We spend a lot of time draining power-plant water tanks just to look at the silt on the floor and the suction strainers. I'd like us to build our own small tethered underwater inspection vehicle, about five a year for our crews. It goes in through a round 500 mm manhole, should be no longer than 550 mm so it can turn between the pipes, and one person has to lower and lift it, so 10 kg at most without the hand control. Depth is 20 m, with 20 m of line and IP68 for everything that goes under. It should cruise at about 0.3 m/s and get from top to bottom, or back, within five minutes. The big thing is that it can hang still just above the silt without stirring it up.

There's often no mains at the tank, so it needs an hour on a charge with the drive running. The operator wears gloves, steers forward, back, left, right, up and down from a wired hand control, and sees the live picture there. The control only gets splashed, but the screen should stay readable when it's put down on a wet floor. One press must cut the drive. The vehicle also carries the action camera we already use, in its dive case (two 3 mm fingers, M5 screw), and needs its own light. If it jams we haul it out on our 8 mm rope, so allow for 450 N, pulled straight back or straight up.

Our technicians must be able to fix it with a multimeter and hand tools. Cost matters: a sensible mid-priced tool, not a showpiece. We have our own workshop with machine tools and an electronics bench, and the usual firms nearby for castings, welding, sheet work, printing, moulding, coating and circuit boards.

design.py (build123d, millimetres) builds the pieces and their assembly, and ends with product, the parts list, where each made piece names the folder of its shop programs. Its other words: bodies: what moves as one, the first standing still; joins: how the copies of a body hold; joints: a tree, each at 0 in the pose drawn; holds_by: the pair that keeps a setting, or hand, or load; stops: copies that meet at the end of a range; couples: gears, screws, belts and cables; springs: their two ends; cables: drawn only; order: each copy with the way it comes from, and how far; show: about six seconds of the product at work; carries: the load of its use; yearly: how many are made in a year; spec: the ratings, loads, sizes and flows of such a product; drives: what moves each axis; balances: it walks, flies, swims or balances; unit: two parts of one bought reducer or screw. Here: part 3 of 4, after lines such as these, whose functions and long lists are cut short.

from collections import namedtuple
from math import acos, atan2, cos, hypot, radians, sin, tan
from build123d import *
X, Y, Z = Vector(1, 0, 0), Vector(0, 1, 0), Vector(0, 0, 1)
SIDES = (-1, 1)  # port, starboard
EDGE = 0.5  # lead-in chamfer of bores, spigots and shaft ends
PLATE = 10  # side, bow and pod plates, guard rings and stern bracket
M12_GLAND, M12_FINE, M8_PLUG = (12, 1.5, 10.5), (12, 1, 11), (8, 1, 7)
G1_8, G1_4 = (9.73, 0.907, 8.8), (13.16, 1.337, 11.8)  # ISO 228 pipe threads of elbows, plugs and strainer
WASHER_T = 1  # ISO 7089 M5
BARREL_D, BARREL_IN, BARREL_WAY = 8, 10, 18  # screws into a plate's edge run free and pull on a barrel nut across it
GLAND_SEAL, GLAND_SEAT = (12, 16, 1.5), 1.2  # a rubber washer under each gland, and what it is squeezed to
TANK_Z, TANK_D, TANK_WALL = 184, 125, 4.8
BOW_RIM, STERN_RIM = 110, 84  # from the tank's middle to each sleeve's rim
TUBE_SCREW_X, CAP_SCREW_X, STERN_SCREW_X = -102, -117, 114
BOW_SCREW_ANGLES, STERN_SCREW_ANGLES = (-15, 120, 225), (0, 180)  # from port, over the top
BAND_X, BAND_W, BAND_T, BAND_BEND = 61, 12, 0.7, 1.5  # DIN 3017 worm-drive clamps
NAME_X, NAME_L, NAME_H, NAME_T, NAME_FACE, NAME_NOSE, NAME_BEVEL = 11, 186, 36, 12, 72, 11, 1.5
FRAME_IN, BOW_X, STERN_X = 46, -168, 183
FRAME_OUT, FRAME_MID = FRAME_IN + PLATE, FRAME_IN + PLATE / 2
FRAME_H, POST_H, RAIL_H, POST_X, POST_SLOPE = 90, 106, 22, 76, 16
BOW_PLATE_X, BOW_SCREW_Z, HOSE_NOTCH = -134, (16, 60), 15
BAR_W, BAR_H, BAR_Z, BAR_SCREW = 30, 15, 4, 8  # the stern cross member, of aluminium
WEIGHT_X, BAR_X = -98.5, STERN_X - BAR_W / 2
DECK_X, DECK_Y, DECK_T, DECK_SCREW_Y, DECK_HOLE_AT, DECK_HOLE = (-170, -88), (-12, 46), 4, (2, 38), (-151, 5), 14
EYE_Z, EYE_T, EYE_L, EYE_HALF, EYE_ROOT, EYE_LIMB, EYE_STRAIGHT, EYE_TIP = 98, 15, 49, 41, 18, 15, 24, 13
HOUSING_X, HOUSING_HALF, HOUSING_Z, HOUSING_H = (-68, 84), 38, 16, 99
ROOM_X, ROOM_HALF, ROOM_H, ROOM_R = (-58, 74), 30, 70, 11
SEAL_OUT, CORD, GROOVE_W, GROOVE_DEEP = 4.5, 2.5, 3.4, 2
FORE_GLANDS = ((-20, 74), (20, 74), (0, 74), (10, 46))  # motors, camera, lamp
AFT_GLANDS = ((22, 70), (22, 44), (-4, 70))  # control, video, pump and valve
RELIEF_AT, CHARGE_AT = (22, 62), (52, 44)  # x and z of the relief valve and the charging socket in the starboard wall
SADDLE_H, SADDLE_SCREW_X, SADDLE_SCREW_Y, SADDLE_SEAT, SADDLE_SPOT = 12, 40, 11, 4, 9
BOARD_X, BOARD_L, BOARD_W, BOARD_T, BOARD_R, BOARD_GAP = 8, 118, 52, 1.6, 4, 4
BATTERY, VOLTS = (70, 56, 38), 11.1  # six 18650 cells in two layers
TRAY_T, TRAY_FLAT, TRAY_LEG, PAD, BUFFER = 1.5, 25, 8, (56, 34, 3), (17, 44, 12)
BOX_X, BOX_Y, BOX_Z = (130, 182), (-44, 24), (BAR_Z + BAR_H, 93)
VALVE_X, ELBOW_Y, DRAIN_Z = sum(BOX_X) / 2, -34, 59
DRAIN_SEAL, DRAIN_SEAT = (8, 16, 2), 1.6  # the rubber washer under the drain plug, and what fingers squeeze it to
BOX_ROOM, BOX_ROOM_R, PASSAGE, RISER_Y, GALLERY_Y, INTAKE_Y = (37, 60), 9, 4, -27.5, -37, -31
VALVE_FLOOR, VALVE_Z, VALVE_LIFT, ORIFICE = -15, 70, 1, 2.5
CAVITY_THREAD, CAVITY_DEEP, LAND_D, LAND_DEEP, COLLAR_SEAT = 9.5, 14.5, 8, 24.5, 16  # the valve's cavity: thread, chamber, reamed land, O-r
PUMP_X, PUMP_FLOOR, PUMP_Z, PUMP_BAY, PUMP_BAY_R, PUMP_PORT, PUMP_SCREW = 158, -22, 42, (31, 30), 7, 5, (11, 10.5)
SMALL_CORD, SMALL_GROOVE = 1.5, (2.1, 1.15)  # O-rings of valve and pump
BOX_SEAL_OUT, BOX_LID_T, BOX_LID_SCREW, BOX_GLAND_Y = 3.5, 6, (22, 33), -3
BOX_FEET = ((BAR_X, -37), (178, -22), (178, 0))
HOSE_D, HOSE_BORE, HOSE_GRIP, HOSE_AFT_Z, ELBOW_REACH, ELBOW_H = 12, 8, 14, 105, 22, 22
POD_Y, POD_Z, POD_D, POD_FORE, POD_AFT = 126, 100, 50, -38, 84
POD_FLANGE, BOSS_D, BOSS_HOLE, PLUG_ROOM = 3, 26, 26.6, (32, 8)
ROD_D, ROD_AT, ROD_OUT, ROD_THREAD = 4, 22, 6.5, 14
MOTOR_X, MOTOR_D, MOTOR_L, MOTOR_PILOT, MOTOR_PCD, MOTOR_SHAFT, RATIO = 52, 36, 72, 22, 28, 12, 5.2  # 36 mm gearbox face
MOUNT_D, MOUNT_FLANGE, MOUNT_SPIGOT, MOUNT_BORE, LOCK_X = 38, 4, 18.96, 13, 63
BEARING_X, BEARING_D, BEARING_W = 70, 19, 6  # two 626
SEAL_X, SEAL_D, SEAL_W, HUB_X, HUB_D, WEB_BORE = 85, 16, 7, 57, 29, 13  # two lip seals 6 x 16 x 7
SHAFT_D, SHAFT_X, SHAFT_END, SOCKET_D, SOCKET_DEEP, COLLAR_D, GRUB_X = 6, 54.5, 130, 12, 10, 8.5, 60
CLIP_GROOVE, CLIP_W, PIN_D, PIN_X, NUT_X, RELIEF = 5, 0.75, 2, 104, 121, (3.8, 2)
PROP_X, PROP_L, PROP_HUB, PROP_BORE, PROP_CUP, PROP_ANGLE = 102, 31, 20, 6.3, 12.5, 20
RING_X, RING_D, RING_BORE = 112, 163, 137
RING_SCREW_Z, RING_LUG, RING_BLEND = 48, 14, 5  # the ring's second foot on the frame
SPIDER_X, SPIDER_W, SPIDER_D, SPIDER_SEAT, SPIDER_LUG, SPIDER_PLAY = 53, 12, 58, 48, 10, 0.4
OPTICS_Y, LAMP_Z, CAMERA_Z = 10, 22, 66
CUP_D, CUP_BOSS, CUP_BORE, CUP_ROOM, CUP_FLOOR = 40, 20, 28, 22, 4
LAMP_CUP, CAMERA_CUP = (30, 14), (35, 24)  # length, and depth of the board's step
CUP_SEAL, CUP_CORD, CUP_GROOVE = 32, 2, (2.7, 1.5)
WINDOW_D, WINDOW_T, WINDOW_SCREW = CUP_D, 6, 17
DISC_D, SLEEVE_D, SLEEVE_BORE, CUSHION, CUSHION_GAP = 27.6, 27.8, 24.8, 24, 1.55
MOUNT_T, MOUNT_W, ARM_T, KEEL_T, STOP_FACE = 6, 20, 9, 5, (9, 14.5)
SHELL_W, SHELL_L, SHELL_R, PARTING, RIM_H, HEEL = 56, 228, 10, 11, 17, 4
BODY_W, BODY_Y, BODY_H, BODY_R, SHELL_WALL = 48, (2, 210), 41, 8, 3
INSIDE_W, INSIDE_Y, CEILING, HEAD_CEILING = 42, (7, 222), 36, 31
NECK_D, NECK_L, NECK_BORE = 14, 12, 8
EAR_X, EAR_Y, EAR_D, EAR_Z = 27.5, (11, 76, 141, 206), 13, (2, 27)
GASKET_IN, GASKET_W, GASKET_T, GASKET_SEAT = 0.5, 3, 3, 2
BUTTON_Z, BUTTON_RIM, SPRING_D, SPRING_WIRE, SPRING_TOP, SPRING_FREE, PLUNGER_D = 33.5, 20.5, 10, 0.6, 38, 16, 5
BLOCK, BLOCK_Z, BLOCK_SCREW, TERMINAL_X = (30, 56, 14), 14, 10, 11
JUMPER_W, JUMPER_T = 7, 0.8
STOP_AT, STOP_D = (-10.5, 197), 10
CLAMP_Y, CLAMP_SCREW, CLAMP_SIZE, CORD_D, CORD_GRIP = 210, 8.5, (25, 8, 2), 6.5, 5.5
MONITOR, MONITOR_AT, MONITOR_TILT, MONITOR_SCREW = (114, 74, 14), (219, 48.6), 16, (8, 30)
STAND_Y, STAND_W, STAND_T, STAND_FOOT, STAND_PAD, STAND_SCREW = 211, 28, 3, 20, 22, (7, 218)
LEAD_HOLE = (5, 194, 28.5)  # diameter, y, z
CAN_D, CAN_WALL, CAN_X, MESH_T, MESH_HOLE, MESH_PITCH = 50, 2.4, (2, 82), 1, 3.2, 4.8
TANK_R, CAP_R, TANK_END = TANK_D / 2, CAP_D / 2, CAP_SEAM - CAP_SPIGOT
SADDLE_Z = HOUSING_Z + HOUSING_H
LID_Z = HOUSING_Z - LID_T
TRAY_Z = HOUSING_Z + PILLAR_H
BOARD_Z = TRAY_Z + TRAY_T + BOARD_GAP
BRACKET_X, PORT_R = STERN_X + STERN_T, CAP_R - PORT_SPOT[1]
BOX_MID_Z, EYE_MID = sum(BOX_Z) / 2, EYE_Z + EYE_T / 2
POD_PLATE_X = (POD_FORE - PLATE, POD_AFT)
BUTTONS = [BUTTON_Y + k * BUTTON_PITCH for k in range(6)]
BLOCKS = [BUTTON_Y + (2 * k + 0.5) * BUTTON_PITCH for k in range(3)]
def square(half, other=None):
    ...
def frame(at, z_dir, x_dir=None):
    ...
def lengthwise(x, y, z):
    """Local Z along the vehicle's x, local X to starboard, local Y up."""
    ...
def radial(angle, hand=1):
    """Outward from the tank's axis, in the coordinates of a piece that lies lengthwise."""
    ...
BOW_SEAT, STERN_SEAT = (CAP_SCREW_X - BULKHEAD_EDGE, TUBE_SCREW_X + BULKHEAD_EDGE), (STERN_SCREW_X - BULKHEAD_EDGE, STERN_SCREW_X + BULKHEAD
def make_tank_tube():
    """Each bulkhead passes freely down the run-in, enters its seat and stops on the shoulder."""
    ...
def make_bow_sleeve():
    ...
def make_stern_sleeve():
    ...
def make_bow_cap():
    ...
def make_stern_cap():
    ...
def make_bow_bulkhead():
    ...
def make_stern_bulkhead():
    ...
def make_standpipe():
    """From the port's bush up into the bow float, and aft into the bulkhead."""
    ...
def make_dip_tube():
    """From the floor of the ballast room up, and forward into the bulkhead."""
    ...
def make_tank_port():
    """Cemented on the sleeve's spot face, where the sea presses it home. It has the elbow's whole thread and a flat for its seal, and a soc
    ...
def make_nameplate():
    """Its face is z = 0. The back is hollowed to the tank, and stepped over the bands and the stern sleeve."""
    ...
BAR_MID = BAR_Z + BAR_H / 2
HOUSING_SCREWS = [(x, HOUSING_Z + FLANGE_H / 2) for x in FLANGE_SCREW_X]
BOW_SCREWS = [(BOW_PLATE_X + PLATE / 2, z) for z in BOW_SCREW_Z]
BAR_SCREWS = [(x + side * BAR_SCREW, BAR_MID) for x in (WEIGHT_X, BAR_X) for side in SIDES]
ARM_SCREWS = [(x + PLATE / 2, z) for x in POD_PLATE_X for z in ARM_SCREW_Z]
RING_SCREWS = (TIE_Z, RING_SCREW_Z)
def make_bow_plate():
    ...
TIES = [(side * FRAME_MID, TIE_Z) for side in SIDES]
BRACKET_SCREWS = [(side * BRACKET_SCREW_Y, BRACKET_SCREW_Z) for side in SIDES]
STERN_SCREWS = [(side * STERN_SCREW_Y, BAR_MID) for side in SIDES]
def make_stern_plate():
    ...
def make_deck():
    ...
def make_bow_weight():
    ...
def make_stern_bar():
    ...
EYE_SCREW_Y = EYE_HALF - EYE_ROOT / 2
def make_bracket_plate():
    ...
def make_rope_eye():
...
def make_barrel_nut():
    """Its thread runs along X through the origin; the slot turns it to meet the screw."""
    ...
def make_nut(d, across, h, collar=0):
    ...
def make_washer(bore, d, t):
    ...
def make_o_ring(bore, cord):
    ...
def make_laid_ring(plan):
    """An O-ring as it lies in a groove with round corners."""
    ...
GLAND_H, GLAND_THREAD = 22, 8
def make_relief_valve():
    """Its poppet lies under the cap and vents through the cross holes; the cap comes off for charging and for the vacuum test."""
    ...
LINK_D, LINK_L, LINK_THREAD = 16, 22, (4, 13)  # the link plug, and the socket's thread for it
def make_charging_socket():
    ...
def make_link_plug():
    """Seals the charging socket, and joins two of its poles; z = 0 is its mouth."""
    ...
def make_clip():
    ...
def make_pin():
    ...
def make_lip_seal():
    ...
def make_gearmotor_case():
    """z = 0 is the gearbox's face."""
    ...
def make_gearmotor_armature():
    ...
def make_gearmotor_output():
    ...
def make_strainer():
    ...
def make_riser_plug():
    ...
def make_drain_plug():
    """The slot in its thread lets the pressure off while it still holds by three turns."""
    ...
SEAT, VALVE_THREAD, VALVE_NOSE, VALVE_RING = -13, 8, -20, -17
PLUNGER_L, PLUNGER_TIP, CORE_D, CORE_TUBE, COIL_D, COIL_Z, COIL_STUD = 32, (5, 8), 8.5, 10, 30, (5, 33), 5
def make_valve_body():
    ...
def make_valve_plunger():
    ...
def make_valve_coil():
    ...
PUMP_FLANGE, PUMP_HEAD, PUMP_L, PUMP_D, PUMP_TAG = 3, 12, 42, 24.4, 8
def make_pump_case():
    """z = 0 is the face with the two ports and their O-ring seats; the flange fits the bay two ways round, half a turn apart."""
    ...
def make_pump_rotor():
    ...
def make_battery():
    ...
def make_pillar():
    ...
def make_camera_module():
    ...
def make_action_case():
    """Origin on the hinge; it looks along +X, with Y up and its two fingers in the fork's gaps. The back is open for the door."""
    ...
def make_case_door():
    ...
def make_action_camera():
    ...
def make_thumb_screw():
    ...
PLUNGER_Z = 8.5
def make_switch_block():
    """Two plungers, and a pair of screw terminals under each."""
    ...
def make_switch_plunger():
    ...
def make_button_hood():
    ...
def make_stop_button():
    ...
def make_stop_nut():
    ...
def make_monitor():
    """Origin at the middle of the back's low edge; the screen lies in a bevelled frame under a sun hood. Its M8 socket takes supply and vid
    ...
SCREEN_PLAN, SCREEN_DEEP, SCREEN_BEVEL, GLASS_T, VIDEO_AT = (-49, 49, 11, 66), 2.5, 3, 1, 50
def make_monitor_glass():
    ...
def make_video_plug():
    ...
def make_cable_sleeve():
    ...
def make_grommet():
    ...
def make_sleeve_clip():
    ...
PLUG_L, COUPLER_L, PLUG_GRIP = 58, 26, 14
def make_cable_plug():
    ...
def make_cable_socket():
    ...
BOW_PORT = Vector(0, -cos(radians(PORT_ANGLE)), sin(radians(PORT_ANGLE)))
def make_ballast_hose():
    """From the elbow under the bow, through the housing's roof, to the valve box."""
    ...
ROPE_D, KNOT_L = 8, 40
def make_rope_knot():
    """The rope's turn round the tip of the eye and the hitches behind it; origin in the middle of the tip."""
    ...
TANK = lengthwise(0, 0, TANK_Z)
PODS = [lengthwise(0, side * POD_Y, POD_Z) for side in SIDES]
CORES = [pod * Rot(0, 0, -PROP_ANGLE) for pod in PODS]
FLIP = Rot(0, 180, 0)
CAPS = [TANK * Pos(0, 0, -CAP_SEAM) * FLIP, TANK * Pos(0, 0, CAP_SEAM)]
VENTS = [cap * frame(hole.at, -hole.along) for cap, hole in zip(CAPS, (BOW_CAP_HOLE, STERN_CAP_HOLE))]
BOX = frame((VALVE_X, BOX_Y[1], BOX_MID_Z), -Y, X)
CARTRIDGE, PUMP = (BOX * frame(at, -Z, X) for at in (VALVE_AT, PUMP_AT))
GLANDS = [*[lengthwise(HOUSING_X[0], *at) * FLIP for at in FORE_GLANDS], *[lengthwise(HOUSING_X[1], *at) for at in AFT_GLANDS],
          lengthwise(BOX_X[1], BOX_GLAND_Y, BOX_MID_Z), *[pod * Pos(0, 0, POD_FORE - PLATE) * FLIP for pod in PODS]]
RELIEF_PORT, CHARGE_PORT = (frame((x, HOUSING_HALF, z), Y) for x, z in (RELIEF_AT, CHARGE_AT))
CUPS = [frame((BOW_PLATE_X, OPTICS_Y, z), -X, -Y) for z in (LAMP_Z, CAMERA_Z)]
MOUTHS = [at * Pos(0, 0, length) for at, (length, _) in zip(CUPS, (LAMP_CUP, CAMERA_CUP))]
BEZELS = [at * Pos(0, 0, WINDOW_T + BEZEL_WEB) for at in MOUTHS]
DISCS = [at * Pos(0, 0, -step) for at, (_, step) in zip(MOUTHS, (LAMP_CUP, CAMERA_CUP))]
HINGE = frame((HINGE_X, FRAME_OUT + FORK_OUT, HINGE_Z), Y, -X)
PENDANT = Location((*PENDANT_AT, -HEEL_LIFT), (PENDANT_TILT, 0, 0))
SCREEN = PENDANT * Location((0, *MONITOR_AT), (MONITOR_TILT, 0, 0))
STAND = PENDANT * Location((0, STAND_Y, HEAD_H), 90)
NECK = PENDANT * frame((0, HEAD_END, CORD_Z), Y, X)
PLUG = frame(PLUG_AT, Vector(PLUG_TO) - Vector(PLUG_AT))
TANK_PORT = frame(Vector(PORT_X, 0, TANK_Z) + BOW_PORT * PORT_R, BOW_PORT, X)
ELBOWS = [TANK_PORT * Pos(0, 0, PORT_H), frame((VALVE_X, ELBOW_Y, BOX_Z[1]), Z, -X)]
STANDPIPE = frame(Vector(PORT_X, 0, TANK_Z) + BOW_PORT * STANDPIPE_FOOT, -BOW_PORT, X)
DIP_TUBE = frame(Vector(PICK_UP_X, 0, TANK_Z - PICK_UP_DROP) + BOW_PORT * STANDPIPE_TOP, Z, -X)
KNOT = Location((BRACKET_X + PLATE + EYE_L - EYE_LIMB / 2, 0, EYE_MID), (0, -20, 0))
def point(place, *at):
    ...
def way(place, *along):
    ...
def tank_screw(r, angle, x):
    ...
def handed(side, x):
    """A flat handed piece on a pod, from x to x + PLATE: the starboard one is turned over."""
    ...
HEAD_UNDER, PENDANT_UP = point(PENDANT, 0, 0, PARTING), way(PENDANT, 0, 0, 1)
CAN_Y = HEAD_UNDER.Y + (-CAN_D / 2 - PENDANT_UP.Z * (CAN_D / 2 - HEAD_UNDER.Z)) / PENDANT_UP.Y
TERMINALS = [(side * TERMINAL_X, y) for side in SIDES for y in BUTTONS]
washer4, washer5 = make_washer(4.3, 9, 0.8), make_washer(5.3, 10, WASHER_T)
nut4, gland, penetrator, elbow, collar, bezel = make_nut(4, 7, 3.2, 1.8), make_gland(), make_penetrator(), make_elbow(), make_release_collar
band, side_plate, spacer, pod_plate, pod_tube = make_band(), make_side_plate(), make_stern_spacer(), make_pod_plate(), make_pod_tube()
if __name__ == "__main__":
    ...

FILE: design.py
    pod_plug, pod_nose, mount, shaft, rod, ring = make_pod_plug(), make_pod_nose(), make_motor_mount(), make_propeller_shaft(), make_tie_rod(), make_guard_ring()
    case, armature, output, clip, pin, lip_seal = make_gearmotor_case(), make_gearmotor_armature(), make_gearmotor_output(), make_clip(), make_pin(), make_lip_seal()
    inner_ring, outer_ring = make_washer(SHAFT_D, 10.2, BEARING_W), make_washer(10.8, BEARING_D, BEARING_W)
    pod_o_ring, cup_o_ring, locknut = make_o_ring(POD_GROOVE[0], CORD), make_o_ring(CUP_SEAL, CUP_CORD), make_nut(5, 8, 4.7, 1.5)
    barrel, gland_seal, window, pillar, board_spacer = make_barrel_nut(), make_washer(*GLAND_SEAL), make_window(), make_pillar(), make_washer(3.2, 6, BOARD_GAP)
    pad, buffer, end_plug, h5x25, disc = make_battery_pad(), make_battery_buffer(), make_hex_head(G1_8[0], 8, 12, 5), make_hex_head(5, 25, 8, 3.5), make_perforated_disc()
    button, spring, hood, switch, switch_plunger = make_button(), make_button_spring(), make_button_hood(), make_switch_block(), make_switch_plunger()
    b3x8, b3x16, b4x12, b4x16, b4x25, b5x20, b5x25, b5x30 = (make_button_screw(*s) for s in ((3, 8), (3, 16), (4, 12), (4, 16), (4, 25), (5, 20), (5, 25), (5, 30)))
    c3x8, c3x10, c3x50, c3x55, c5x110 = (make_cap_screw(*s) for s in ((3, 8), (3, 10), (3, 50), (3, 55), (5, 110)))
    f3x8, f5x30, grub, pan3x6 = make_flat_screw(3, 8), make_flat_screw(5, 30), make_set_screw(3, 3), make_pan_screw(3, 6)
    t9, t16, t19 = (make_tapping_screw(length) for length in (9.5, 16, 19))

    assembly = Compound(children=[
        Pos(0, 0, LID_Z) * make_housing_lid(),  # Housing lid-1
        Pos(0, 0, HOUSING_Z) * make_dry_housing(),  # Dry housing-1
        Pos(0, 0, HOUSING_Z + GROOVE_DEEP / 2) * make_laid_ring(SEAL_PLAN),  # Housing O-ring-1
        *[Pos(*at, LID_Z - 0.8) * washer4 for at in LID_SCREWS],  # Lid washer
        *[frame((*at, LID_Z - 0.8), -Z) * b4x25 for at in LID_SCREWS],  # Lid screw
        *[at * gland_seal for at in (*GLANDS, RELIEF_PORT, CHARGE_PORT)],  # Gland seal
        *[at * Pos(0, 0, GLAND_SEAT) * gland for at in GLANDS],  # Gland
        RELIEF_PORT * Pos(0, 0, GLAND_SEAT) * make_relief_valve(),  # Relief valve-1
        CHARGE_PORT * Pos(0, 0, GLAND_SEAT) * make_charging_socket(),  # Charging socket-1
        CHARGE_PORT * Pos(0, 0, GLAND_SEAT + LINK_THREAD[0]) * make_link_plug(),  # Link plug-1
        *[Pos(*at, HOUSING_Z) * pillar for at in PILLARS],  # Pillar
        Pos(BOARD_X, 0, HOUSING_Z) * make_battery(),  # Battery-1
        *[Pos(BOARD_X + side * (BATTERY[0] + BUFFER[0] - 1) / 2, 0, HOUSING_Z) * buffer for side in SIDES],  # Battery buffer
        Pos(BOARD_X, 0, TRAY_Z - PAD[2]) * pad,  # Battery pad-1
        *[frame((BOARD_X, side * BATTERY[1] / 2, HOUSING_Z + BATTERY[2] / 2), side * Y, X) * pad for side in SIDES],  # Battery pad
        Location((BOARD_X, 0, TRAY_Z), 90) * make_tray(),  # Tray-1
        *[Pos(*at, TRAY_Z + TRAY_T) * board_spacer for at in PILLARS],  # Board spacer
        Pos(BOARD_X, 0, BOARD_Z) * make_relay_board(),  # Relay board-1
        *[Pos(*at, BOARD_Z + BOARD_T) * b3x16 for at in PILLARS],  # Board screw
        Pos(0, 0, SADDLE_Z) * make_saddle(),  # Saddle-1
        *[Pos(*at, SADDLE_Z + SADDLE_SEAT) * b4x16 for at in SADDLE_SCREWS],  # Saddle screw

        TANK * make_tank_tube(),  # Tank tube-1
        TANK * Pos(0, 0, -BOW_RIM) * FLIP * make_bow_sleeve(),  # Bow sleeve-1
        TANK * Pos(0, 0, STERN_RIM) * make_stern_sleeve(),  # Stern sleeve-1
        CAPS[0] * make_bow_cap(),  # Bow cap-1
        CAPS[1] * make_stern_cap(),  # Stern cap-1
        TANK * Pos(0, 0, BOW_SEAT[1]) * FLIP * make_bow_bulkhead(),  # Bow bulkhead-1
        TANK * Pos(0, 0, STERN_SEAT[0]) * make_stern_bulkhead(),  # Stern bulkhead-1
        *[tank_screw(TANK_R, a, TUBE_SCREW_X) * b4x12 for a in BOW_SCREW_ANGLES],  # Bulkhead screw
        *[tank_screw(CAP_R, a, CAP_SCREW_X) * b4x16 for a in BOW_SCREW_ANGLES],  # Cap screw
        *[tank_screw(CAP_R, a, STERN_SCREW_X) * b4x16 for a in STERN_SCREW_ANGLES],  # Cap screw
        *[at * end_plug for at in VENTS],  # End plug
        TANK_PORT * make_tank_port(),  # Tank port-1
        ELBOWS[0] * elbow,  # Tank elbow-1
        STANDPIPE * make_standpipe(),  # Standpipe-1
        DIP_TUBE * make_dip_tube(),  # Dip tube-1
        ELBOWS[1] * elbow,  # Box elbow-1
        ELBOWS[0] * frame((ELBOW_REACH - 2.5, 0, ELBOW_H), X) * collar,  # Tank elbow collar-1
        ELBOWS[1] * frame((ELBOW_REACH - 2.5, 0, ELBOW_H), X) * collar,  # Box elbow collar-1
        Pos(0, 0, 0) * make_ballast_hose(),  # Ballast hose-1
        *[TANK * Pos(0, 0, side * BAND_X) * band for side in SIDES],  # Band
        frame((NAME_X, -NAME_FACE, TANK_Z), Y, X) * make_nameplate(),  # Nameplate-1

        *[frame((0, y, 0), -Y, X) * side_plate for y in (-FRAME_IN, FRAME_OUT)],  # Side plate
        *[frame((x, side * FRAME_OUT, z), side * Y) * b5x20 for side in SIDES for x, z in HOUSING_SCREWS],  # Housing screw
        *[frame((x, -FRAME_OUT, z), -Y) * b5x25 for x, z in BOW_SCREWS],  # Bow screw
        *[frame((x, FRAME_OUT + MOUNT_T, z), Y) * b5x30 for x, z in BOW_SCREWS],  # Mount screw
        *[lengthwise(x, side * (FRAME_IN - BARREL_IN), z) * barrel for side in SIDES for x, z in BOW_SCREWS],  # Bow barrel nut
        *[frame((x, side * FRAME_OUT, z), side * Y) * b5x20 for side in SIDES for x, z in BAR_SCREWS],  # Bar screw
        Pos(WEIGHT_X, 0, BAR_MID) * make_bow_weight(),  # Bow weight-1
        Pos(BAR_X, 0, BAR_MID) * make_stern_bar(),  # Stern bar-1
        lengthwise(BOW_PLATE_X, 0, 0) * make_bow_plate(),  # Bow plate-1

        Pos(0, 0, FRAME_H) * make_deck(),  # Deck-1
        *[Pos(BOW_PLATE_X + PLATE / 2, y, FRAME_H + DECK_T) * b4x12 for y in DECK_SCREW_Y],  # Deck screw
        lengthwise(STERN_X, 0, 0) * make_stern_plate(),  # Stern plate-1
        *[lengthwise(BRACKET_X, *at) * b5x25 for at in STERN_SCREWS],  # Stern screw
        *[lengthwise(RING_X + PLATE + WASHER_T, *at) * spacer for at in TIES],  # Stern spacer
        *[lengthwise(x, *at) * washer5 for x in (RING_X + PLATE, STERN_X - WASHER_T, BRACKET_X + PLATE) for at in TIES],  # Tie washer
        lengthwise(BRACKET_X, 0, 0) * make_bracket_plate(),  # Bracket plate-1
        *[lengthwise(BRACKET_X + PLATE + WASHER_T, *at) * c5x110 for at in TIES],  # Tie bolt
        *[frame((RING_X - BARREL_IN, side * FRAME_MID, z), side * Y, X) * barrel for side in SIDES for z in RING_SCREWS],  # Stern barrel nut
        *[lengthwise(BRACKET_X + PLATE, *at) * b5x25 for at in BRACKET_SCREWS],  # Bracket screw
        Pos(BRACKET_X + PLATE, 0, EYE_Z) * make_rope_eye(),  # Rope eye-1
        *[lengthwise(BRACKET_X, side * EYE_SCREW_Y, EYE_MID) * FLIP * f5x30 for side in SIDES],  # Eye screw
        KNOT * make_rope_knot(),  # Recovery rope-1

        BOX * make_valve_box(),  # Valve box-1
        CARTRIDGE * make_valve_body(),  # Valve-1
        CARTRIDGE * Pos(0, 0, SEAT) * make_valve_plunger(),  # Valve plunger-1
        CARTRIDGE * Pos(0, 0, VALVE_RING) * make_o_ring(LAND_D - 2 * SMALL_GROOVE[1], SMALL_CORD),  # Nose O-ring-1
        CARTRIDGE * Pos(0, 0, -SMALL_GROOVE[1] / 2) * make_o_ring(M12_FINE[0], SMALL_CORD),  # Collar O-ring-1
        CARTRIDGE * Pos(0, 0, COIL_Z[0]) * make_valve_coil(),  # Valve coil-1
        CARTRIDGE * Pos(0, 0, COIL_Z[1]) * make_nut(8, 13, 4),  # Coil nut-1
        PUMP * make_pump_case(),  # Pump-1
        PUMP * make_pump_rotor(),  # Pump rotor-1
        *[PUMP * Pos(side * PUMP_PORT, 0, SMALL_GROOVE[1] / 2) * make_o_ring(PASSAGE + 1, SMALL_CORD) for side in SIDES],  # Pump O-ring
        *[PUMP * Pos(side * PUMP_SCREW[0], -side * PUMP_SCREW[1], PUMP_FLANGE) * c3x10 for side in SIDES],  # Pump screw
        BOX * Pos(0, 0, GROOVE_DEEP / 2) * make_laid_ring(BOX_SEAL_PLAN),  # Valve O-ring-1
        BOX * Pos(0, 0, -BOX_LID_T) * make_valve_lid(),  # Valve lid-1
        *[BOX * frame((*at, -BOX_LID_T), -Z) * b3x16 for at in square(*BOX_LID_SCREW)],  # Valve lid screw
        lengthwise(BOX_X[1], INTAKE_Y, PUMP_Z) * make_strainer(),  # Strainer-1
        frame((RISER_X, RISER_Y, BOX_Z[0] + EDGE), -Z) * make_riser_plug(),  # Riser plug-1
        frame((VALVE_X, BOX_Y[0], DRAIN_Z), -Y) * make_washer(*DRAIN_SEAL),  # Drain washer-1
        frame((VALVE_X, BOX_Y[0] - DRAIN_SEAT, DRAIN_Z), -Y) * make_drain_plug(),  # Drain plug-1
        *[frame((*at, BAR_Z), -Z) * b4x25 for at in BOX_FEET],  # Box screw

        *[handed(side, x) * pod_plate for side in SIDES for x in POD_PLATE_X],  # Pod plate
        *[lengthwise(x, side * (FRAME_OUT + BARREL_IN), z) * barrel for side in SIDES for x, z in ARM_SCREWS],  # Arm barrel nut
        *[frame((x, side * FRAME_IN, z), -side * Y) * washer5 for side in SIDES for x, z in ARM_SCREWS],  # Arm washer
        *[frame((x, side * (FRAME_IN - WASHER_T), z), -side * Y) * h5x25 for side in SIDES for x, z in ARM_SCREWS],  # Arm screw
        *[pod * Pos(0, 0, POD_FORE + POD_FLANGE) * pod_tube for pod in PODS],  # Pod tube
        *[pod * Pos(0, 0, POD_FORE) * pod_plug for pod in PODS],  # Pod plug
        *[core * Pos(0, 0, POD_AFT) * FLIP * pod_nose for core in CORES],  # Pod nose
        *[pod * Pos(0, 0, x + i * sum(POD_GROOVE[1:]) / 2) * pod_o_ring for pod in PODS for x, i in ((POD_FORE, 1), (POD_AFT, -1))],  # Pod O-ring
        *[pod * Pos(*at, POD_FORE - PLATE - ROD_OUT) * rod for pod in PODS for at in square(ROD_AT)],  # Tie rod
        *[pod * frame((*at, x), i * Z) * washer4 for pod in PODS for x, i in ((POD_FORE - PLATE, -1), (POD_AFT + PLATE, 1)) for at in square(ROD_AT)],  # Rod washer
        *[pod * frame((*at, x + 0.8 * i), i * Z) * nut4 for pod in PODS for x, i in ((POD_FORE - PLATE, -1), (POD_AFT + PLATE, 1)) for at in square(ROD_AT)],  # Rod nut
        *[core * Pos(0, 0, MOTOR_X) * case for core in CORES],  # Gearmotor
        *[core * Pos(0, 0, MOTOR_X) * armature for core in CORES],  # Gearmotor armature
        *[core * Pos(0, 0, MOTOR_X) * output for core in CORES],  # Gearmotor output
        *[core * Pos(0, 0, MOTOR_X) * mount for core in CORES],  # Motor mount
        *[core * Pos(*at, MOTOR_X + MOUNT_FLANGE) * f3x8 for core in CORES for at in MOTOR_SCREWS],  # Motor screw
        *[core * frame((0, side * HUB_D / 2, LOCK_X), side * Y) * c3x8 for core in CORES for side in SIDES],  # Lock screw
        *[core * Pos(0, 0, SHAFT_X) * shaft for core in CORES],  # Propeller shaft
        *[core * frame((5.5, 0, GRUB_X), X) * grub for core in CORES],  # Set screw
        *[pod * Pos(0, 0, BEARING_X + k * BEARING_W) * inner_ring for pod in PODS for k in range(2)],  # Bearing inner ring
        *[pod * Pos(0, 0, BEARING_X + k * BEARING_W) * outer_ring for pod in PODS for k in range(2)],  # Bearing outer ring
        *[core * Pos(0, 0, CLIP_X) * clip for core in CORES],  # Shaft clip
        *[pod * Pos(0, 0, SEAL_X + k * SEAL_W) * lip_seal for pod in PODS for k in range(2)],  # Lip seal
        *[core * frame((-8, 0, PIN_X), X) * pin for core in CORES],  # Drive pin
        CORES[0] * Pos(0, 0, PROP_X) * make_port_propeller(),  # Port propeller-1
        CORES[1] * Pos(0, 0, PROP_X) * make_starboard_propeller(),  # Starboard propeller-1
        *[core * Pos(0, 0, NUT_X) * washer5 for core in CORES],  # Propeller washer
        *[core * Pos(0, 0, NUT_X + WASHER_T) * locknut for core in CORES],  # Propeller nut
        PODS[0] * Pos(0, 0, SPIDER_X) * make_port_spider(),  # Port spider-1
        PODS[1] * Pos(0, 0, SPIDER_X) * make_starboard_spider(),  # Starboard spider-1
        *[handed(side, RING_X) * ring for side in SIDES],  # Guard ring
        *[pod * Pos(*at, RING_X + PLATE) * t19 for pod, side in zip(PODS, SIDES) for at in strut_feet(-side)],  # Strut screw
        *[lengthwise(RING_X + PLATE, side * FRAME_MID, RING_SCREW_Z) * b5x25 for side in SIDES],  # Ring screw

        CUPS[0] * make_optics_cup(),  # Optics cup-1
        CUPS[1] * make_camera_cup(),  # Camera cup-1
        *[at * Pos(0, 0, -PLATE) * FLIP * penetrator for at in CUPS],  # Penetrator
        DISCS[0] * make_lamp_board(),  # Lamp board-1
        DISCS[1] * make_camera_module(),  # Live camera-1
        *[at * Pos(0, 0, BOARD_T + CUSHION_GAP / 2) * make_o_ring(CUSHION, CUP_CORD) for at in DISCS],  # Cushion O-ring
        MOUTHS[0] * Pos(0, 0, -LAMP_SLEEVE) * make_optics_sleeve(),  # Optics sleeve-1
        MOUTHS[1] * Pos(0, 0, -CAMERA_SLEEVE) * make_camera_sleeve(),  # Camera sleeve-1
        *[at * Pos(0, 0, -CUP_GROOVE[1] / 2) * cup_o_ring for at in MOUTHS],  # Window O-ring
        *[at * window for at in MOUTHS],  # Window
        *[at * FLIP * bezel for at in BEZELS],  # Window bezel
        *[BEZELS[0] * Pos(*at, 0) * c3x50 for at in square(WINDOW_SCREW)],  # Window screw
        *[BEZELS[1] * Pos(*at, 0) * c3x55 for at in square(WINDOW_SCREW)],  # Camera window screw
        HINGE * make_camera_mount(),  # Camera mount-1
        HINGE * make_action_case(),  # Camera case-1
        HINGE * make_case_door(),  # Camera door-1
        HINGE * make_action_camera(),  # Recording camera-1
        HINGE * Pos(0, 0, FORK_W) * make_thumb_screw(),  # Thumb screw-1
        HINGE * FLIP * make_nut(5, 8, 4.7),  # Thumb nut-1

        PENDANT * make_pendant_body(),  # Pendant body-1
        PENDANT * make_pendant_back(),  # Pendant back-1
        PENDANT * Pos(0, 0, PARTING - GASKET_SEAT) * make_pendant_gasket(),  # Pendant gasket-1
        *[PENDANT * frame((*at, EAR_Z[0] + 3), -Z) * t16 for at in EARS],  # Cover screw
        *[PENDANT * Pos(0, y, 0) * hood for y in BUTTONS],  # Button hood
        *[PENDANT * Pos(0, y, BUTTON_Z) * button for y in BUTTONS],  # Button
        *[PENDANT * Pos(0, y, BLOCK_Z + BLOCK[2]) * spring for y in BUTTONS],  # Button spring
        *[PENDANT * Pos(0, y, BLOCK_Z) * switch for y in BLOCKS],  # Switch block
        *[PENDANT * Pos(0, y, BLOCK_Z + PLUNGER_Z) * switch_plunger for y in BUTTONS],  # Switch plunger
        *[PENDANT * frame((*at, BLOCK_Z + 5), -Z) * t16 for at in BLOCK_SCREWS],  # Block screw
        PENDANT * Location((TERMINAL_X, BLOCKS[1], BLOCK_Z - JUMPER_T), 90) * make_common_jumper(),  # Common jumper-1
        *[PENDANT * frame((x, y, BLOCK_Z - JUMPER_T * (x > 0)), -Z) * pan3x6 for x, y in TERMINALS],  # Terminal screw
        PENDANT * Pos(*STOP_AT, BODY_H) * make_stop_button(),  # Stop button-1
        PENDANT * Pos(*STOP_AT, CEILING - 2) * make_stop_nut(),  # Stop button nut-1
        PENDANT * Pos(0, CLAMP_Y, CLAMP_Z - CLAMP_SIZE[2]) * make_cable_clamp(),  # Cable clamp-1
        *[PENDANT * frame((side * CLAMP_SCREW, CLAMP_Y, CLAMP_Z - CLAMP_SIZE[2]), -Z) * t9 for side in SIDES],  # Clamp screw
        PENDANT * frame((INSIDE_W / 2, *LEAD_HOLE[1:]), X) * make_grommet(),  # Grommet-1
        NECK * make_cable_sleeve(),  # Cable sleeve-1
        NECK * Location((0, 0, NECK_L / 2), 35) * make_sleeve_clip(),  # Sleeve clip-1
        STAND * make_monitor_stand(),  # Monitor stand-1
        *[PENDANT * frame((side * STAND_SCREW[0], STAND_SCREW[1], HEAD_CEILING), -Z) * b3x8 for side in SIDES],  # Stand screw
        SCREEN * make_monitor(),  # Monitor-1
        SCREEN * Pos(0, 0, MONITOR[2] - SCREEN_DEEP) * make_monitor_glass(),  # Monitor glass-1
        *[SCREEN * frame((side * MONITOR_SCREW[0], MONITOR_SCREW[1], -STAND_T), -Z) * b3x8 for side in SIDES],  # Monitor screw
        SCREEN * frame((VIDEO_AT, MONITOR[1], MONITOR[2] / 2), Y) * make_video_plug(),  # Video plug-1
        PLUG * make_cable_plug(),  # Cable plug-1
        PLUG * Pos(0, 0, PLUG_L) * make_cable_socket(),  # Cable socket-1
        lengthwise(CAN_X[0] + MESH_T, CAN_Y, CAN_D / 2) * make_cylinder_shell(),  # Cylinder shell-1
        *[lengthwise(x, CAN_Y, CAN_D / 2) * disc for x in (CAN_X[0], CAN_X[1] - MESH_T)],  # Perforated disc
    ])


# ---------------------------------------------------------------- product

BLUE, GREY, BLACK, ORANGE, STEEL = "#56bdf0 plastic", "#5c626b plastic", "#1c1c1e plastic", "#f58a2e paint", "stainless steel"
SS, ALU, POM = "stainless steel 316", "aluminium 6061-T6", "acetal (POM)"
MADE = {
    ("PVC", BLUE): ["Tank tube", "Bow sleeve", "Stern sleeve", "Bow cap", "Stern cap"],
    ("PVC", GREY): ["Bow bulkhead", "Stern bulkhead", "Tank port", "Nameplate", "Bracket plate", "Rope eye", "Guard ring", "Pod tube"],
    ("acrylic", "clear"): ["Housing lid", "Side plate", "Bow plate", "Stern plate", "Pod plate", "Valve lid", "Window"],
    ("acrylic", "#6c7c92 plastic"): ["Deck"],
    (POM, BLACK): ["Dry housing", "Saddle", "Valve box", "Pod plug"],
    (POM, "white plastic"): ["Optics sleeve", "Camera sleeve", "Button"],
    (SS, STEEL): ["Standpipe", "Dip tube", "Stern spacer", "Bow weight", "Propeller shaft", "Tie rod"],
    ("stainless steel 304", STEEL): ["Button spring", "Cable clamp", "Perforated disc"],
    ("PVC", BLACK): ["Cylinder shell"],
    ("stainless steel 304", "black paint"): ["Monitor stand"],
    (ALU, "black anodised aluminium"): ["Pod nose", "Optics cup", "Camera cup", "Window bezel", "Stern bar"],
    (ALU, "aluminium"): ["Motor mount"],
    ("PC", "clear"): ["Tray"],
    ("brass C260", "brass"): ["Common jumper"],
    ("PA12", "#ff9a1e paint"): ["Port propeller", "Starboard propeller"],
    ("PA12", ORANGE): ["Pendant body", "Pendant back"],
    ("PA12", GREY): ["Port spider", "Starboard spider", "Camera mount"],
    ("foam", "dark grey foam"): ["Battery pad", "Battery buffer", "Pendant gasket"],  # closed-cell EPDM
    ("FR4", "green plastic"): ["Relay board"],
    ("FR4", "white plastic"): ["Lamp board"],
}
STAINLESS = {
    "ISO7380 M3x8": ["Stand screw", "Monitor screw"], "ISO7380 M3x16": ["Board screw", "Valve lid screw"], "ISO7380 M4x12": ["Deck screw", "Bulkhead screw"],
    "ISO7380 M4x16": ["Saddle screw", "Cap screw"], "ISO7380 M4x25": ["Lid screw", "Box screw"], "ISO7380 M5x20": ["Housing screw", "Bar screw"],
    "ISO7380 M5x25": ["Bow screw", "Ring screw", "Stern screw", "Bracket screw"], "ISO7380 M5x30": ["Mount screw"],
    "ISO4762 M3x8": ["Lock screw"], "ISO4762 M3x10": ["Pump screw"], "ISO4762 M3x50": ["Window screw"], "ISO4762 M3x55": ["Camera window screw"], "ISO4762 M5x110": ["Tie bolt"],
    "ISO10642 M3x8": ["Motor screw"], "ISO10642 M5x30": ["Eye screw"], "ISO4026 M3x3": ["Set screw"], "ISO7045 M3x6": ["Terminal screw"],
    "ISO4017 M5x25": ["Arm screw"],  # an open spanner reaches them beside the housing, and the thruster comes off as they turn out
    "TAPPING 2.9x9.5": ["Clamp screw"], "TAPPING 2.9x16": ["Cover screw", "Block screw"], "TAPPING 2.9x19": ["Strut screw"],
    "ISO10511 M4": ["Rod nut"], "ISO4032 M5": ["Thumb nut"], "ISO4035 M8": ["Coil nut"], "ISO7040 M5": ["Propeller nut"],
    "ISO7089 M4": ["Lid washer", "Rod washer"], "ISO7089 M5": ["Propeller washer", "Arm washer", "Tie washer"], "ISO2338 2x16": ["Drive pin"], "DIN6799 5": ["Shaft clip"],
}
GEARMOTOR = "brushed DC motor 12 V 36 W with 36 mm planetary gearbox 5.2:1, 800 rpm, 0.25 N m, stall 10 A, with thermal cut-out"
VALVE = "stainless solenoid cartridge valve for water, 2/2 normally closed, tight both ways, M12x1, 2.5 mm orifice, 6 bar"
GEAR_PUMP = "flange-mounted reversible gear pump for water, 1.2 l/min, relief at 2.5 bar both ways, with brushed DC motor 12 V 18 W, 8000 rpm"
SWITCH = "twin momentary pendant switch block, 2 x normally open, 250 V 5 A"
ACTION = "action camera with its own cell, in a clear 40 m dive case"
DISPLAY = "LCD monitor 4.3 inch 12 V 2 W, with a 4-pole M8 socket for supply and composite video"
STOP = "latching red stop button 10 mm, normally closed, 30 V 3 A"
LINK = "in-line cable connector, 12 poles, 30 V 3 A"
ELBOW = "swivel push-in elbow G1/4 with sealing ring, for 12 mm tube"


def unit(name, finish, material, grams, *threads, **more):
    return {"bought": name, "finish": finish, "material": material, "grams": grams, **({"threads": list(threads)} if threads else {}), **more}


def thread(male, size, start, end):
    return {"male": male, "d": size[0], "pitch": size[1], "from": list(start), "to": list(end)}


def shank(size, length):
    return thread(True, size, (0, 0, 0), (0, 0, -length))


def names(piece, *numbers):
    return [f"{piece}-{n}" for n in numbers]


def run(piece, first, last):
    return names(piece, *range(first, last + 1))


def share(piece, k, each=1):
    """The copies that belong to side k: 0 port, 1 starboard."""
    return run(piece, k * each + 1, (k + 1) * each)


def put(copies, start=None, travel=40, **more):
    return {"put": [copies] if isinstance(copies, str) else copies, **({"from": list(start), "travel": travel} if start is not None else {}), **more}


def group(name, *steps):
    return {"group": name, "steps": list(steps)}


def gland_steps(first, last, start):
    return put(run("Gland seal", first, last), start, 5), put(run("Gland", first, last), start, 15)


def thruster_steps(k):
    """One side of the frame with its thruster and guard."""
    one, out, hand = lambda piece: f"{piece}-{k + 1}", SIDES[k] * Y, ("Port", "Starboard")[k]
    flat, up = way(CORES[k], 1, 0, 0), way(CORES[k], 0, 1, 0)
    return [
        group(f"nose {k + 1}", put(one("Pod nose")), put(f"Pod O-ring-{2 * k + 2}", -X, 30)),
        group(f"plug {k + 1}", put(one("Pod plug")), put(f"Pod O-ring-{2 * k + 1}", X, 20), *gland_steps(k + 9, k + 9, -X)),
        group(f"tube {k + 1}", put(one("Pod tube")), put(f"{hand} spider-1", X, 35)),
        group(f"thruster {k + 1}",
              put([one("Gearmotor"), one("Gearmotor armature"), one("Gearmotor output")]), put(one("Motor mount"), X, 30), put(share("Motor screw", k, 4), X, 30),
              put(one("Propeller shaft"), X, 30), put(one("Set screw"), flat, 20),
              *[put([f"Bearing inner ring-{2 * k + n}", f"Bearing outer ring-{2 * k + n}"], X, 70) for n in (1, 2)],
              put(one("Shaft clip"), flat, 15), put(f"@nose {k + 1}", X, 80),
              put(f"Lock screw-{2 * k + 1}", -up, 20), put(f"Lock screw-{2 * k + 2}", up, 20),
              *[put(f"Lip seal-{2 * k + n}", X, 50) for n in (1, 2)],
              put(f"Pod plate-{2 * k + 2}", X, 50), put(f"@tube {k + 1}", -X, 160), put(f"@plug {k + 1}", -X, 30),
              put(f"Pod plate-{2 * k + 1}", -X, 40), put(share("Tie rod", k, 4), -X, 160),
              put(share("Rod washer", 2 * k, 4), -X, 12), put(share("Rod washer", 2 * k + 1, 4), X, 12),
              put(share("Rod nut", 2 * k, 4), -X, 12), put(share("Rod nut", 2 * k + 1, 4), X, 12),
              put(one("Drive pin"), flat, 20), put(f"{hand} propeller-1", X, 40), put(one("Propeller washer"), X, 20), put(one("Propeller nut"), X, 20)),
        group(f"side {k + 1}", put(one("Side plate")), put(share("Stern barrel nut", k, 2), out, 15), put(f"@thruster {k + 1}", out, 30), put(share("Arm barrel nut", k, 4), X, 15),
              put(share("Arm washer", k, 4), -out, 5), put(share("Arm screw", k, 4), -out, 30),
              put(one("Guard ring"), X, 80), put(one("Ring screw"), X, 30), put(share("Strut screw", k, 2), X, 25)),
    ]


def optics_steps(k, cup, inside, sleeve, screw):
    one = lambda piece: f"{piece}-{k + 1}"
    return [put(f"{cup}-1", -X, 20), put(one("Penetrator"), X, 15), put(f"{inside}-1", -X, 30), put(one("Cushion O-ring"), -X, 30), put(f"{sleeve}-1", -X, 30),
            put(one("Window O-ring"), -X, 10), put(one("Window"), -X, 10), put(one("Window bezel"), -X, 10), put(run(screw, 1, 4), -X, 60)]


def tank_way(angle):
    return way(TANK, *radial(angle))


def block_steps(k):
    return group(f"block {k + 1}", put([f"Switch block-{k + 1}", *share("Switch plunger", k, 2)]),
                 put(share("Button spring", k, 2), PENDANT_UP, 20), put(share("Button", k, 2), PENDANT_UP, 15))


SCREEN_UP, PENDANT_ON = way(SCREEN, 0, 0, 1), way(PENDANT, 0, 1, 0)
ORDER = [
    put("Dry housing-1"), *gland_steps(1, 4, -X), *gland_steps(5, 7, X), put(run("Gland seal", 11, 12), Y, 5), put("Relief valve-1", Y, 15), put("Charging socket-1", Y, 15),
    *thruster_steps(0), *thruster_steps(1),
    group("bow", put("Bow plate-1"), put(run("Bow barrel nut", 1, 4), X, 15), *optics_steps(0, "Optics cup", "Lamp board", "Optics sleeve", "Window screw"),
          *optics_steps(1, "Camera cup", "Live camera", "Camera sleeve", "Camera window screw"), put("Deck-1", Z, 10), put(run("Deck screw", 1, 2), Z, 20)),
    group("cartridge", put(["Valve-1", "Valve plunger-1"]), put("Collar O-ring-1", -Y, 25), put("Nose O-ring-1", -Y, 10)),
    group("pump", put(["Pump-1", "Pump rotor-1"]), put(run("Pump O-ring", 1, 2), -Y, 5)),
    group("valves", put("Valve box-1"), put("@cartridge", Y, 65), put("@pump", Y, 55), put(run("Pump screw", 1, 2), Y, 60), put("Valve coil-1", Y, 40), put("Coil nut-1", Y, 15),
          *gland_steps(8, 8, X), put("Valve O-ring-1", Y, 10), put("Valve lid-1", Y, 10), put(run("Valve lid screw", 1, 4), Y, 20),
          put("Strainer-1", X, 12), put("Drain washer-1", -Y, 5), put("Drain plug-1", -Y, 12), put("Riser plug-1", -Z, 12),
          put(["Box elbow-1", "Box elbow collar-1"], Z, 12), put("Stern bar-1", -Z, 10), put(run("Box screw", 1, 3), -Z, 30)),
    put("@side 1", -Y, 30), put(share("Housing screw", 0, 2), -Y, 25), put("@bow", Y, 100), put(run("Bow screw", 1, 2), -Y, 30),
    put("Bow weight-1", Y, 100), put("@valves", X, 60), put(share("Bar screw", 0, 4), -Y, 25),
    put("@side 2", Y, 30), put(share("Housing screw", 1, 2), Y, 25), put(share("Bar screw", 1, 4), Y, 25),
    group("fork", put("Camera mount-1"), put("Thumb nut-1", -Y, 10)), put("@fork", Y, 10), put(run("Mount screw", 1, 2), Y, 35),
    put(["Camera case-1", "Camera door-1", "Recording camera-1"], Z, 30), put("Thumb screw-1", Y, 30),
    put("Stern plate-1", X, 30), put(run("Stern screw", 1, 2), X, 30), put(run("Stern spacer", 1, 2), Z, 20), put(run("Tie washer", 1, 4), Z, 20),
    group("bracket", put("Bracket plate-1"), put("Rope eye-1", X, 10), put(run("Eye screw", 1, 2), -X, 35)),
    put("@bracket", X, 10), put(run("Bracket screw", 1, 2), X, 30), put(run("Tie washer", 5, 6), X, 5), put(run("Tie bolt", 1, 2), X, 115),
    # The housing is shut last. The leads come with their contacts crimped on; these pass the glands and are clicked into their plugs below the open housing.
    group("tray", put("Tray-1"), put("Battery pad-1", -Z, 15)), group("battery", put("Battery-1"), put("Battery pad-2", -Y, 5), put("Battery pad-3", Y, 5)),
    group("lid", put("Housing lid-1"), put(run("Pillar", 1, 4), Z, 15), put(run("Battery buffer", 1, 2), Z, 45), put("@battery", Z, 45), put("@tray", Z, 20),
          put(run("Board spacer", 1, 4), Z, 15), put("Relay board-1", Z, 15), put(run("Board screw", 1, 4), Z, 40)),
    put("Housing O-ring-1", -Z, 20), put("@lid", -Z, 90), put(run("Lid washer", 1, 10), -Z, 5), put(run("Lid screw", 1, 10), -Z, 30), put("Link plug-1", Y, 15),
    put("Saddle-1", Z, 20), put(run("Saddle screw", 1, 4), Z, 25),
    # The standpipe is swung and slid into line with the sleeve's hole, in sight, and the bush goes over its foot; the caps go on last, with their vents open.
    group("bulkhead", put("Bow bulkhead-1"), put("Dip tube-1", X, 15)),
    group("tank", put("Tank tube-1"), put("@bulkhead", -X, 225), *[put(f"Bulkhead screw-{n + 1}", tank_way(a), 20) for n, a in enumerate(BOW_SCREW_ANGLES)],
          put("Stern bulkhead-1", X, 80), put("Bow sleeve-1", -X, 70), put("Stern sleeve-1", X, 95),
          *[put(f"Cap screw-{n + 1}", tank_way(a), 25) for n, a in enumerate(BOW_SCREW_ANGLES + STERN_SCREW_ANGLES)],
          put("Standpipe-1", -X, 115), put("Tank port-1", BOW_PORT, 25), put(["Tank elbow-1", "Tank elbow collar-1"], BOW_PORT, 12), put("Bow cap-1", -X, 20), put("Stern cap-1", X, 20),
          *[put(f"End plug-{n + 1}", way(at, 0, 0, 1), 15) for n, at in enumerate(VENTS)], put("Nameplate-1", -Y, 20)),
    put("@tank", Z, 60), put(run("Band", 1, 2), in_place="threaded"),  # tail first, under the saddle and behind the nameplate
    put("Ballast hose-1", in_place="threaded"), put("Recovery rope-1", in_place="tied"),
    *[block_steps(k) for k in range(3)],
    group("monitor", put(["Monitor-1", "Monitor glass-1"]), put("Monitor stand-1", -SCREEN_UP, 10), put(run("Monitor screw", 1, 2), -SCREEN_UP, 10),
          put("Video plug-1", way(SCREEN, 0, 1, 0), 15)),
    group("pendant", put("Pendant body-1"), put(run("Button hood", 1, 6), -PENDANT_UP, 40), put("Stop button-1", PENDANT_UP, 25), put("Stop button nut-1", -PENDANT_UP, 30),
          put("@monitor", PENDANT_UP, 15), put(run("Stand screw", 1, 2), -PENDANT_UP, 35), *[put(f"@block {k + 1}", -PENDANT_UP, 40) for k in range(3)],
          put(run("Block screw", 1, 6), -PENDANT_UP, 30), put("Common jumper-1", -PENDANT_UP, 10), put(run("Terminal screw", 1, 12), -PENDANT_UP, 15),
          put("Grommet-1", X, 10), put("Cable sleeve-1", PENDANT_ON, 15), put("Sleeve clip-1", PENDANT_ON, 35), put("Cable clamp-1", -PENDANT_UP, 15), put(run("Clamp screw", 1, 2), -PENDANT_UP, 25),
          put("Pendant gasket-1", -PENDANT_UP, 5), put("Pendant back-1", -PENDANT_UP, 15), put(run("Cover screw", 1, 8), -PENDANT_UP, 25)),
    group("cylinder", put("Cylinder shell-1"), put("Perforated disc-1", -X, 5), put("Perforated disc-2", X, 5)),
    put("@cylinder", Z, 60), put("@pendant", Z, 40), put(["Cable plug-1", "Cable socket-1"], Z, 40),
]


def cable(d, finish, *corners, place=Location(), free=0):
    """A cable along straight runs between these corners, each rounded to 3.2 diameters; its last `free` corners hang in wide curves."""
    p = [point(place, *c) for c in corners]
    runs = [b - a for a, b in zip(p, p[1:])]
    marks = [(p[0], runs[0].normalized())]
    for k, (at, before, after) in enumerate(zip(p[1:], runs, runs[1:]), 2):
        half = radians(before.get_angle(after)) / 2
        reach = max(3.2 * d * tan(half), 0.48 * min(before.length, after.length) * (k >= len(p) - free))
        before, after = before.normalized(), after.normalized()
        if (at - marks[-1][0]).length < reach:
            raise ValueError(f"no room for the bend at {at}")
        middle = at + (after - before) * reach / (2 + 2 * cos(half))
        marks += [(at - before * reach, before), *[(middle, (before + after).normalized())] * (half > 0.4), (at + after * reach, after)]
    marks.append((p[-1], runs[-1].normalized()))
    marks = [m for k, m in enumerate(marks) if not k or (m[0] - marks[k - 1][0]).length > 0.5]
    return {"d": d, "finish": finish, "through": [["frame", list(at), list(along)] for at, along in marks]}


# Sockets on the relay board, from its middle.
SOCKETS = {"port motor": (-43, -20), "starboard motor": (-43, 20), "camera": (-53, 0), "lamp": (-44, 9),
           "battery": (43, -9), "ballast": (44, 18.5), "control": (32, 2.5), "video": (32, 20), "charge": (36, -18)}
BOARD_TOP, LOOP_HIGH, LOOP_LOW, FORE_TURN, AFT_TURN, WALL_GAP = BOARD_Z + BOARD_T, 83, 75, 0, 12, 3.5
GLAND_IN = GLAND_THREAD - GLAND_SEAT
FORE_END, AFT_END, BOX_END = HOUSING_X[0] + GLAND_IN, HOUSING_X[1] - GLAND_IN, BOX_X[1] - GLAND_IN
FORE_WALL, AFT_WALL = ROOM_X[0] + WALL_GAP, ROOM_X[1] - WALL_GAP
RUBBER, GREY_PVC, RED, WIRE, TWINE = "black rubber", "#a9aaa6 plastic", "red plastic", "black plastic", "#2a2a2a fabric"
PAIR = ((-1, RED), (1, WIRE))


def plugged(name, z, aside=0):
    """Over a socket at height z, and down into it."""
    x, y = SOCKETS[name]
    return (BOARD_X + x, y + aside, z), (BOARD_X + x, y + aside, BOARD_TOP)


def service_loop(start, turn, y):
    """Slack between the two rows of relays, so that lid and board can be lowered until the plugs are in reach."""
    return (start, y, LOOP_HIGH), (turn, y, LOOP_HIGH), (turn, y, LOOP_LOW)


def motor_cables(k):
    side, (y, z), inside, name = SIDES[k], FORE_GLANDS[k], POD_FORE - PLATE + GLAND_IN, ("port motor", "starboard motor")[k]
    lane = y - side * 11
    return [cable(4.5, RUBBER, (inside, side * POD_Y, POD_Z), (-84, side * POD_Y, POD_Z), (-105, side * 64, 68), (-105, y, z), (FORE_END, y, z)),
            *[cable(1.6, colour, (FORE_END, y, z + i), (FORE_WALL, y, z + i), (-42, lane + 2 * i, LOOP_HIGH + i), (FORE_TURN, lane + 2 * i, LOOP_HIGH + i), (FORE_TURN, y + 2 * i, LOOP_HIGH + i),
                    *plugged(name, LOOP_HIGH + i, 2 * i)) for i, colour in ((-0.4, RED), (0.9, WIRE))],
            *[cable(1.6, colour, (i, 0, inside), (i, 0, inside + 8), (9 * i, 0, inside + 13), (9 * i, 0, MOTOR_X - MOTOR_L - 4), place=CORES[k]) for i, colour in PAIR]]

def charging_lead(i, colour):
    """From the charging socket across under the tray, up the aft wall and down into its plug; long enough for the lid to be lowered."""
    (x, z), (pin, row), y = CHARGE_AT, SOCKETS["charge"], -22.5 + 1.3 * i
    return cable(1.2, colour, (x + 1.3 * i, HOUSING_HALF - GLAND_IN, z), (x + 1.3 * i, y, z), (AFT_WALL, y, z), (AFT_WALL, y, LOOP_HIGH),
                 (BOARD_X + pin + 2.5 * i, row, LOOP_HIGH), (BOARD_X + pin + 2.5 * i, row, BOARD_TOP))


def stowed_lead(d, colour, place, high, *rise):
    """A potted lead cannot be drawn back: it lies coiled behind its board, and is long enough to be soldered outside the cup."""
    low, r = CUP_FLOOR + 3.3 * d, CUP_ROOM / 2 - EDGE
    turn = [(-r * sin(radians(60 * k)), r * cos(radians(60 * k)), low + (high - low) * k / 3) for k in range(4)]
    return cable(d, colour, (1, 0, CUP_FLOOR), (1, 0, low), *turn, *[(2, 0, z) for z in (high, *rise)], place=place)


def tether_line(d, gland, low, y, z):
    """A grey tail from its gland, past the valve box, low through the stern plate and up to the knot; from a potted splice there a black line runs under the rope and down to the floor,
    where both lines join the pendant's lead."""
    return [cable(d, GREY_PVC, (AFT_END, *gland), (116, *gland), (130, LANE, gland[1]), (149, LANE, gland[1]), (174, LANE, low), (208, LANE, low), (262, y, z), (280, y, z + 12.5)),
            cable(d, RUBBER, (280, y, z + 12.5), (302, y, z + 28), (430, y, z - 2), (490, y - 20, SHORE[2]), (SHORE[0] + y / 2, SHORE[1] + 50, SHORE[2]), (SHORE[0] + y / 2, *SHORE[1:]), free=4)]


def lashing(x, half, z0, z1):
    """Twine round the tether's lines; the first also goes round the knot, so that the rope takes their pull."""
    return cable(1.5, TWINE, (x, 0, z0), (x, half, z0), (x, half, z1), (x + 1.5, -half, z1), (x + 1.5, -half, z0), (x + 1.5, 0, z0))


def cable_tie(place, d):
    """A white tie, drawn round a cable of this diameter that runs along the place's Z, and its cut tail."""
    turn = [Vector(cos(radians(a)), sin(radians(a))) * (d + STRAP_T) / 2 / cos(radians(30)) + Z * STRAP_T * a / 300 for a in range(0, 421, 60)]
    return cable(STRAP_T, "white plastic", *turn, 2 * turn[-1] - turn[-2], place=place)


STRAP_T, LEAD_D, LEAD_RUN = 0.8, 4.5, (Vector(234, -60, 87), Vector(205, -67, 64))  # the pump's lead passes the stern plate to port
LAMP_STEP, CAMERA_STEP = (length - step for length, step in (LAMP_CUP, CAMERA_CUP))
(CORD_GLAND, VIDEO_GLAND, (PUMP_CABLE_Y, PUMP_CABLE_Z)), (LAMP_Y, LAMP_GLAND_Z) = AFT_GLANDS, FORE_GLANDS[3]
LANE, SHORE, CORD_END, VIDEO_END = 36, (510, -130, 7), CLAMP_Y - 6, (VIDEO_AT, MONITOR[1] + 30, MONITOR[2] / 2)
LEAD_END, COMMON = (14, *LEAD_HOLE[1:]), (TERMINAL_X, BUTTONS[-1] + 2.8, BLOCK_Z - 2)
COIL_LEAD = Vector(VALVE_X, 0, VALVE_Z) + Vector(cos(radians(40)), 0, -sin(radians(40))) * COIL_D / 2
ROPE_END, ROPE_ON = point(KNOT, hypot(EYE_LIMB, EYE_T) / 2 + ROPE_D / 2 + KNOT_L, 0, 6), way(KNOT, 1, 0, 0)
CABLES = [
    *motor_cables(0), *motor_cables(1),
    cable(3.5, RUBBER, (BOW_PLATE_X - CUP_FLOOR, OPTICS_Y, CAMERA_Z), (-114, OPTICS_Y, CAMERA_Z), (-96, *FORE_GLANDS[2]), (FORE_END, *FORE_GLANDS[2])),
    *[stowed_lead(1, colour, CUPS[1] * Rot(0, 0, 120 * k), CAMERA_STEP - 0.5) for k, colour in enumerate((RED, WIRE, "yellow plastic"))],
    cable(1.2, GREY_PVC, (FORE_END, *FORE_GLANDS[2]), (FORE_WALL, *FORE_GLANDS[2]), *service_loop(-44, FORE_TURN, 0), *plugged("camera", LOOP_LOW)),
    cable(3.5, RUBBER, (BOW_PLATE_X - CUP_FLOOR, OPTICS_Y, LAMP_Z), (-112, OPTICS_Y, LAMP_Z), (-97, LAMP_Y, LAMP_GLAND_Z), (FORE_END, LAMP_Y, LAMP_GLAND_Z)),
    *[stowed_lead(1.2, colour, CUPS[0] * Rot(0, 0, 180 * k), LAMP_STEP - 4, LAMP_STEP) for k, colour in enumerate((RED, WIRE))],
    *[cable(1.2, colour, (FORE_END, LAMP_Y + i, LAMP_GLAND_Z), (FORE_WALL, LAMP_Y + i, LAMP_GLAND_Z), *service_loop(FORE_WALL, FORE_TURN, 4 + i), (-26, 4 + i, LOOP_LOW),
            *plugged("lamp", LOOP_LOW, 1.25 * i)) for i, colour in PAIR],
    *[cable(2.4, colour, (BOARD_X + BATTERY[0] / 2, SOCKETS["battery"][1] + 2.5 * i, 34), (AFT_WALL, SOCKETS["battery"][1] + 2.5 * i, 34),
            (AFT_WALL, SOCKETS["battery"][1] + 2.5 * i, LOOP_HIGH), *plugged("battery", LOOP_HIGH, 2.5 * i)) for i, colour in PAIR],
    cable(LEAD_D, GREY_PVC, (BOX_END, BOX_GLAND_Y, BOX_MID_Z), (254, BOX_GLAND_Y, BOX_MID_Z), (262, -22, 98), *LEAD_RUN, (140, -71, 0), (117, -70, 32), (122, -24, 32),
          (123, PUMP_CABLE_Y, PUMP_CABLE_Z), (AFT_END, PUMP_CABLE_Y, PUMP_CABLE_Z)),
    *[cable(1.2, colour, (AFT_END, PUMP_CABLE_Y + 1.3 * i, PUMP_CABLE_Z), (AFT_WALL, PUMP_CABLE_Y + 1.3 * i, PUMP_CABLE_Z), *service_loop(60, AFT_TURN, 4 + 1.3 * i),
            (30, 4 + 1.3 * i, LOOP_LOW), *plugged("ballast", LOOP_LOW + 3, 2.5 * i)) for i, colour in ((-1.5, RED), (-0.5, WIRE), (0.5, "blue plastic"), (1.5, "brown plastic"))],
    *[cable(1.2, colour, (BOX_END, BOX_GLAND_Y + i, BOX_MID_Z + 1), (BOX_END - 5, BOX_GLAND_Y + i, BOX_MID_Z + 1), (COIL_LEAD.X, BOX_GLAND_Y + 2 * i, COIL_LEAD.Z))
      for i, colour in ((-1, "blue plastic"), (1, "brown plastic"))],
    *[cable(1.2, colour, (BOX_END, BOX_GLAND_Y + i, BOX_MID_Z - 1), (BOX_END - 6 + i, BOX_GLAND_Y + i, BOX_MID_Z - 2), (BOX_END - 6 + i, PUMP_FLOOR + PUMP_L + 2, BOX_MID_Z - 2),
            (PUMP_X + i * PUMP_TAG, PUMP_FLOOR + PUMP_L + 2, PUMP_Z + 1.5)) for i, colour in PAIR],
    *[charging_lead(i, colour) for i, colour in ((-1, "violet plastic"), (0, RED), (1, WIRE))],
    cable(1.2, GREY_PVC, (AFT_END, *CORD_GLAND), (AFT_WALL, *CORD_GLAND), *service_loop(AFT_WALL, AFT_TURN, 0.5), (30, 0.5, LOOP_LOW), *plugged("control", LOOP_LOW)),
    cable(1.2, "yellow plastic", (AFT_END, *VIDEO_GLAND), (AFT_WALL, *VIDEO_GLAND), *service_loop(AFT_WALL, AFT_TURN, -1), (28, -1, LOOP_LOW), *plugged("video", LOOP_LOW)),
    *tether_line(CORD_D, CORD_GLAND, 42, 4, 90), *tether_line(6, VIDEO_GLAND, 33, -4, 86),
    cable(14, RUBBER, SHORE, Vector(SHORE) - Y * 50),  # the splice ashore
    cable(CORD_D, GREY_PVC, Vector(SHORE) - Y * 50, Vector(SHORE) - Y * 130, (200, -570, CORD_D / 2), (100, -525, CORD_D / 2), (168, -412, 38), point(PLUG, 0, 0, -50), point(PLUG, 0, 0, PLUG_GRIP), free=6),
    cable(ROPE_D, "#ddd5cc fabric", ROPE_END, ROPE_END + ROPE_ON * 40, (435, 6, 122), (510, 10, ROPE_D / 2), (580, 0, ROPE_D / 2), free=3),
    lashing(297, 12, 103, 138), lashing(330, 12, 102, 119),
    cable_tie(PLUG * Pos(0, 0, -2), CORD_D), cable_tie(frame((3 * LEAD_RUN[0] + LEAD_RUN[1]) / 4, LEAD_RUN[1] - LEAD_RUN[0]), LEAD_D),
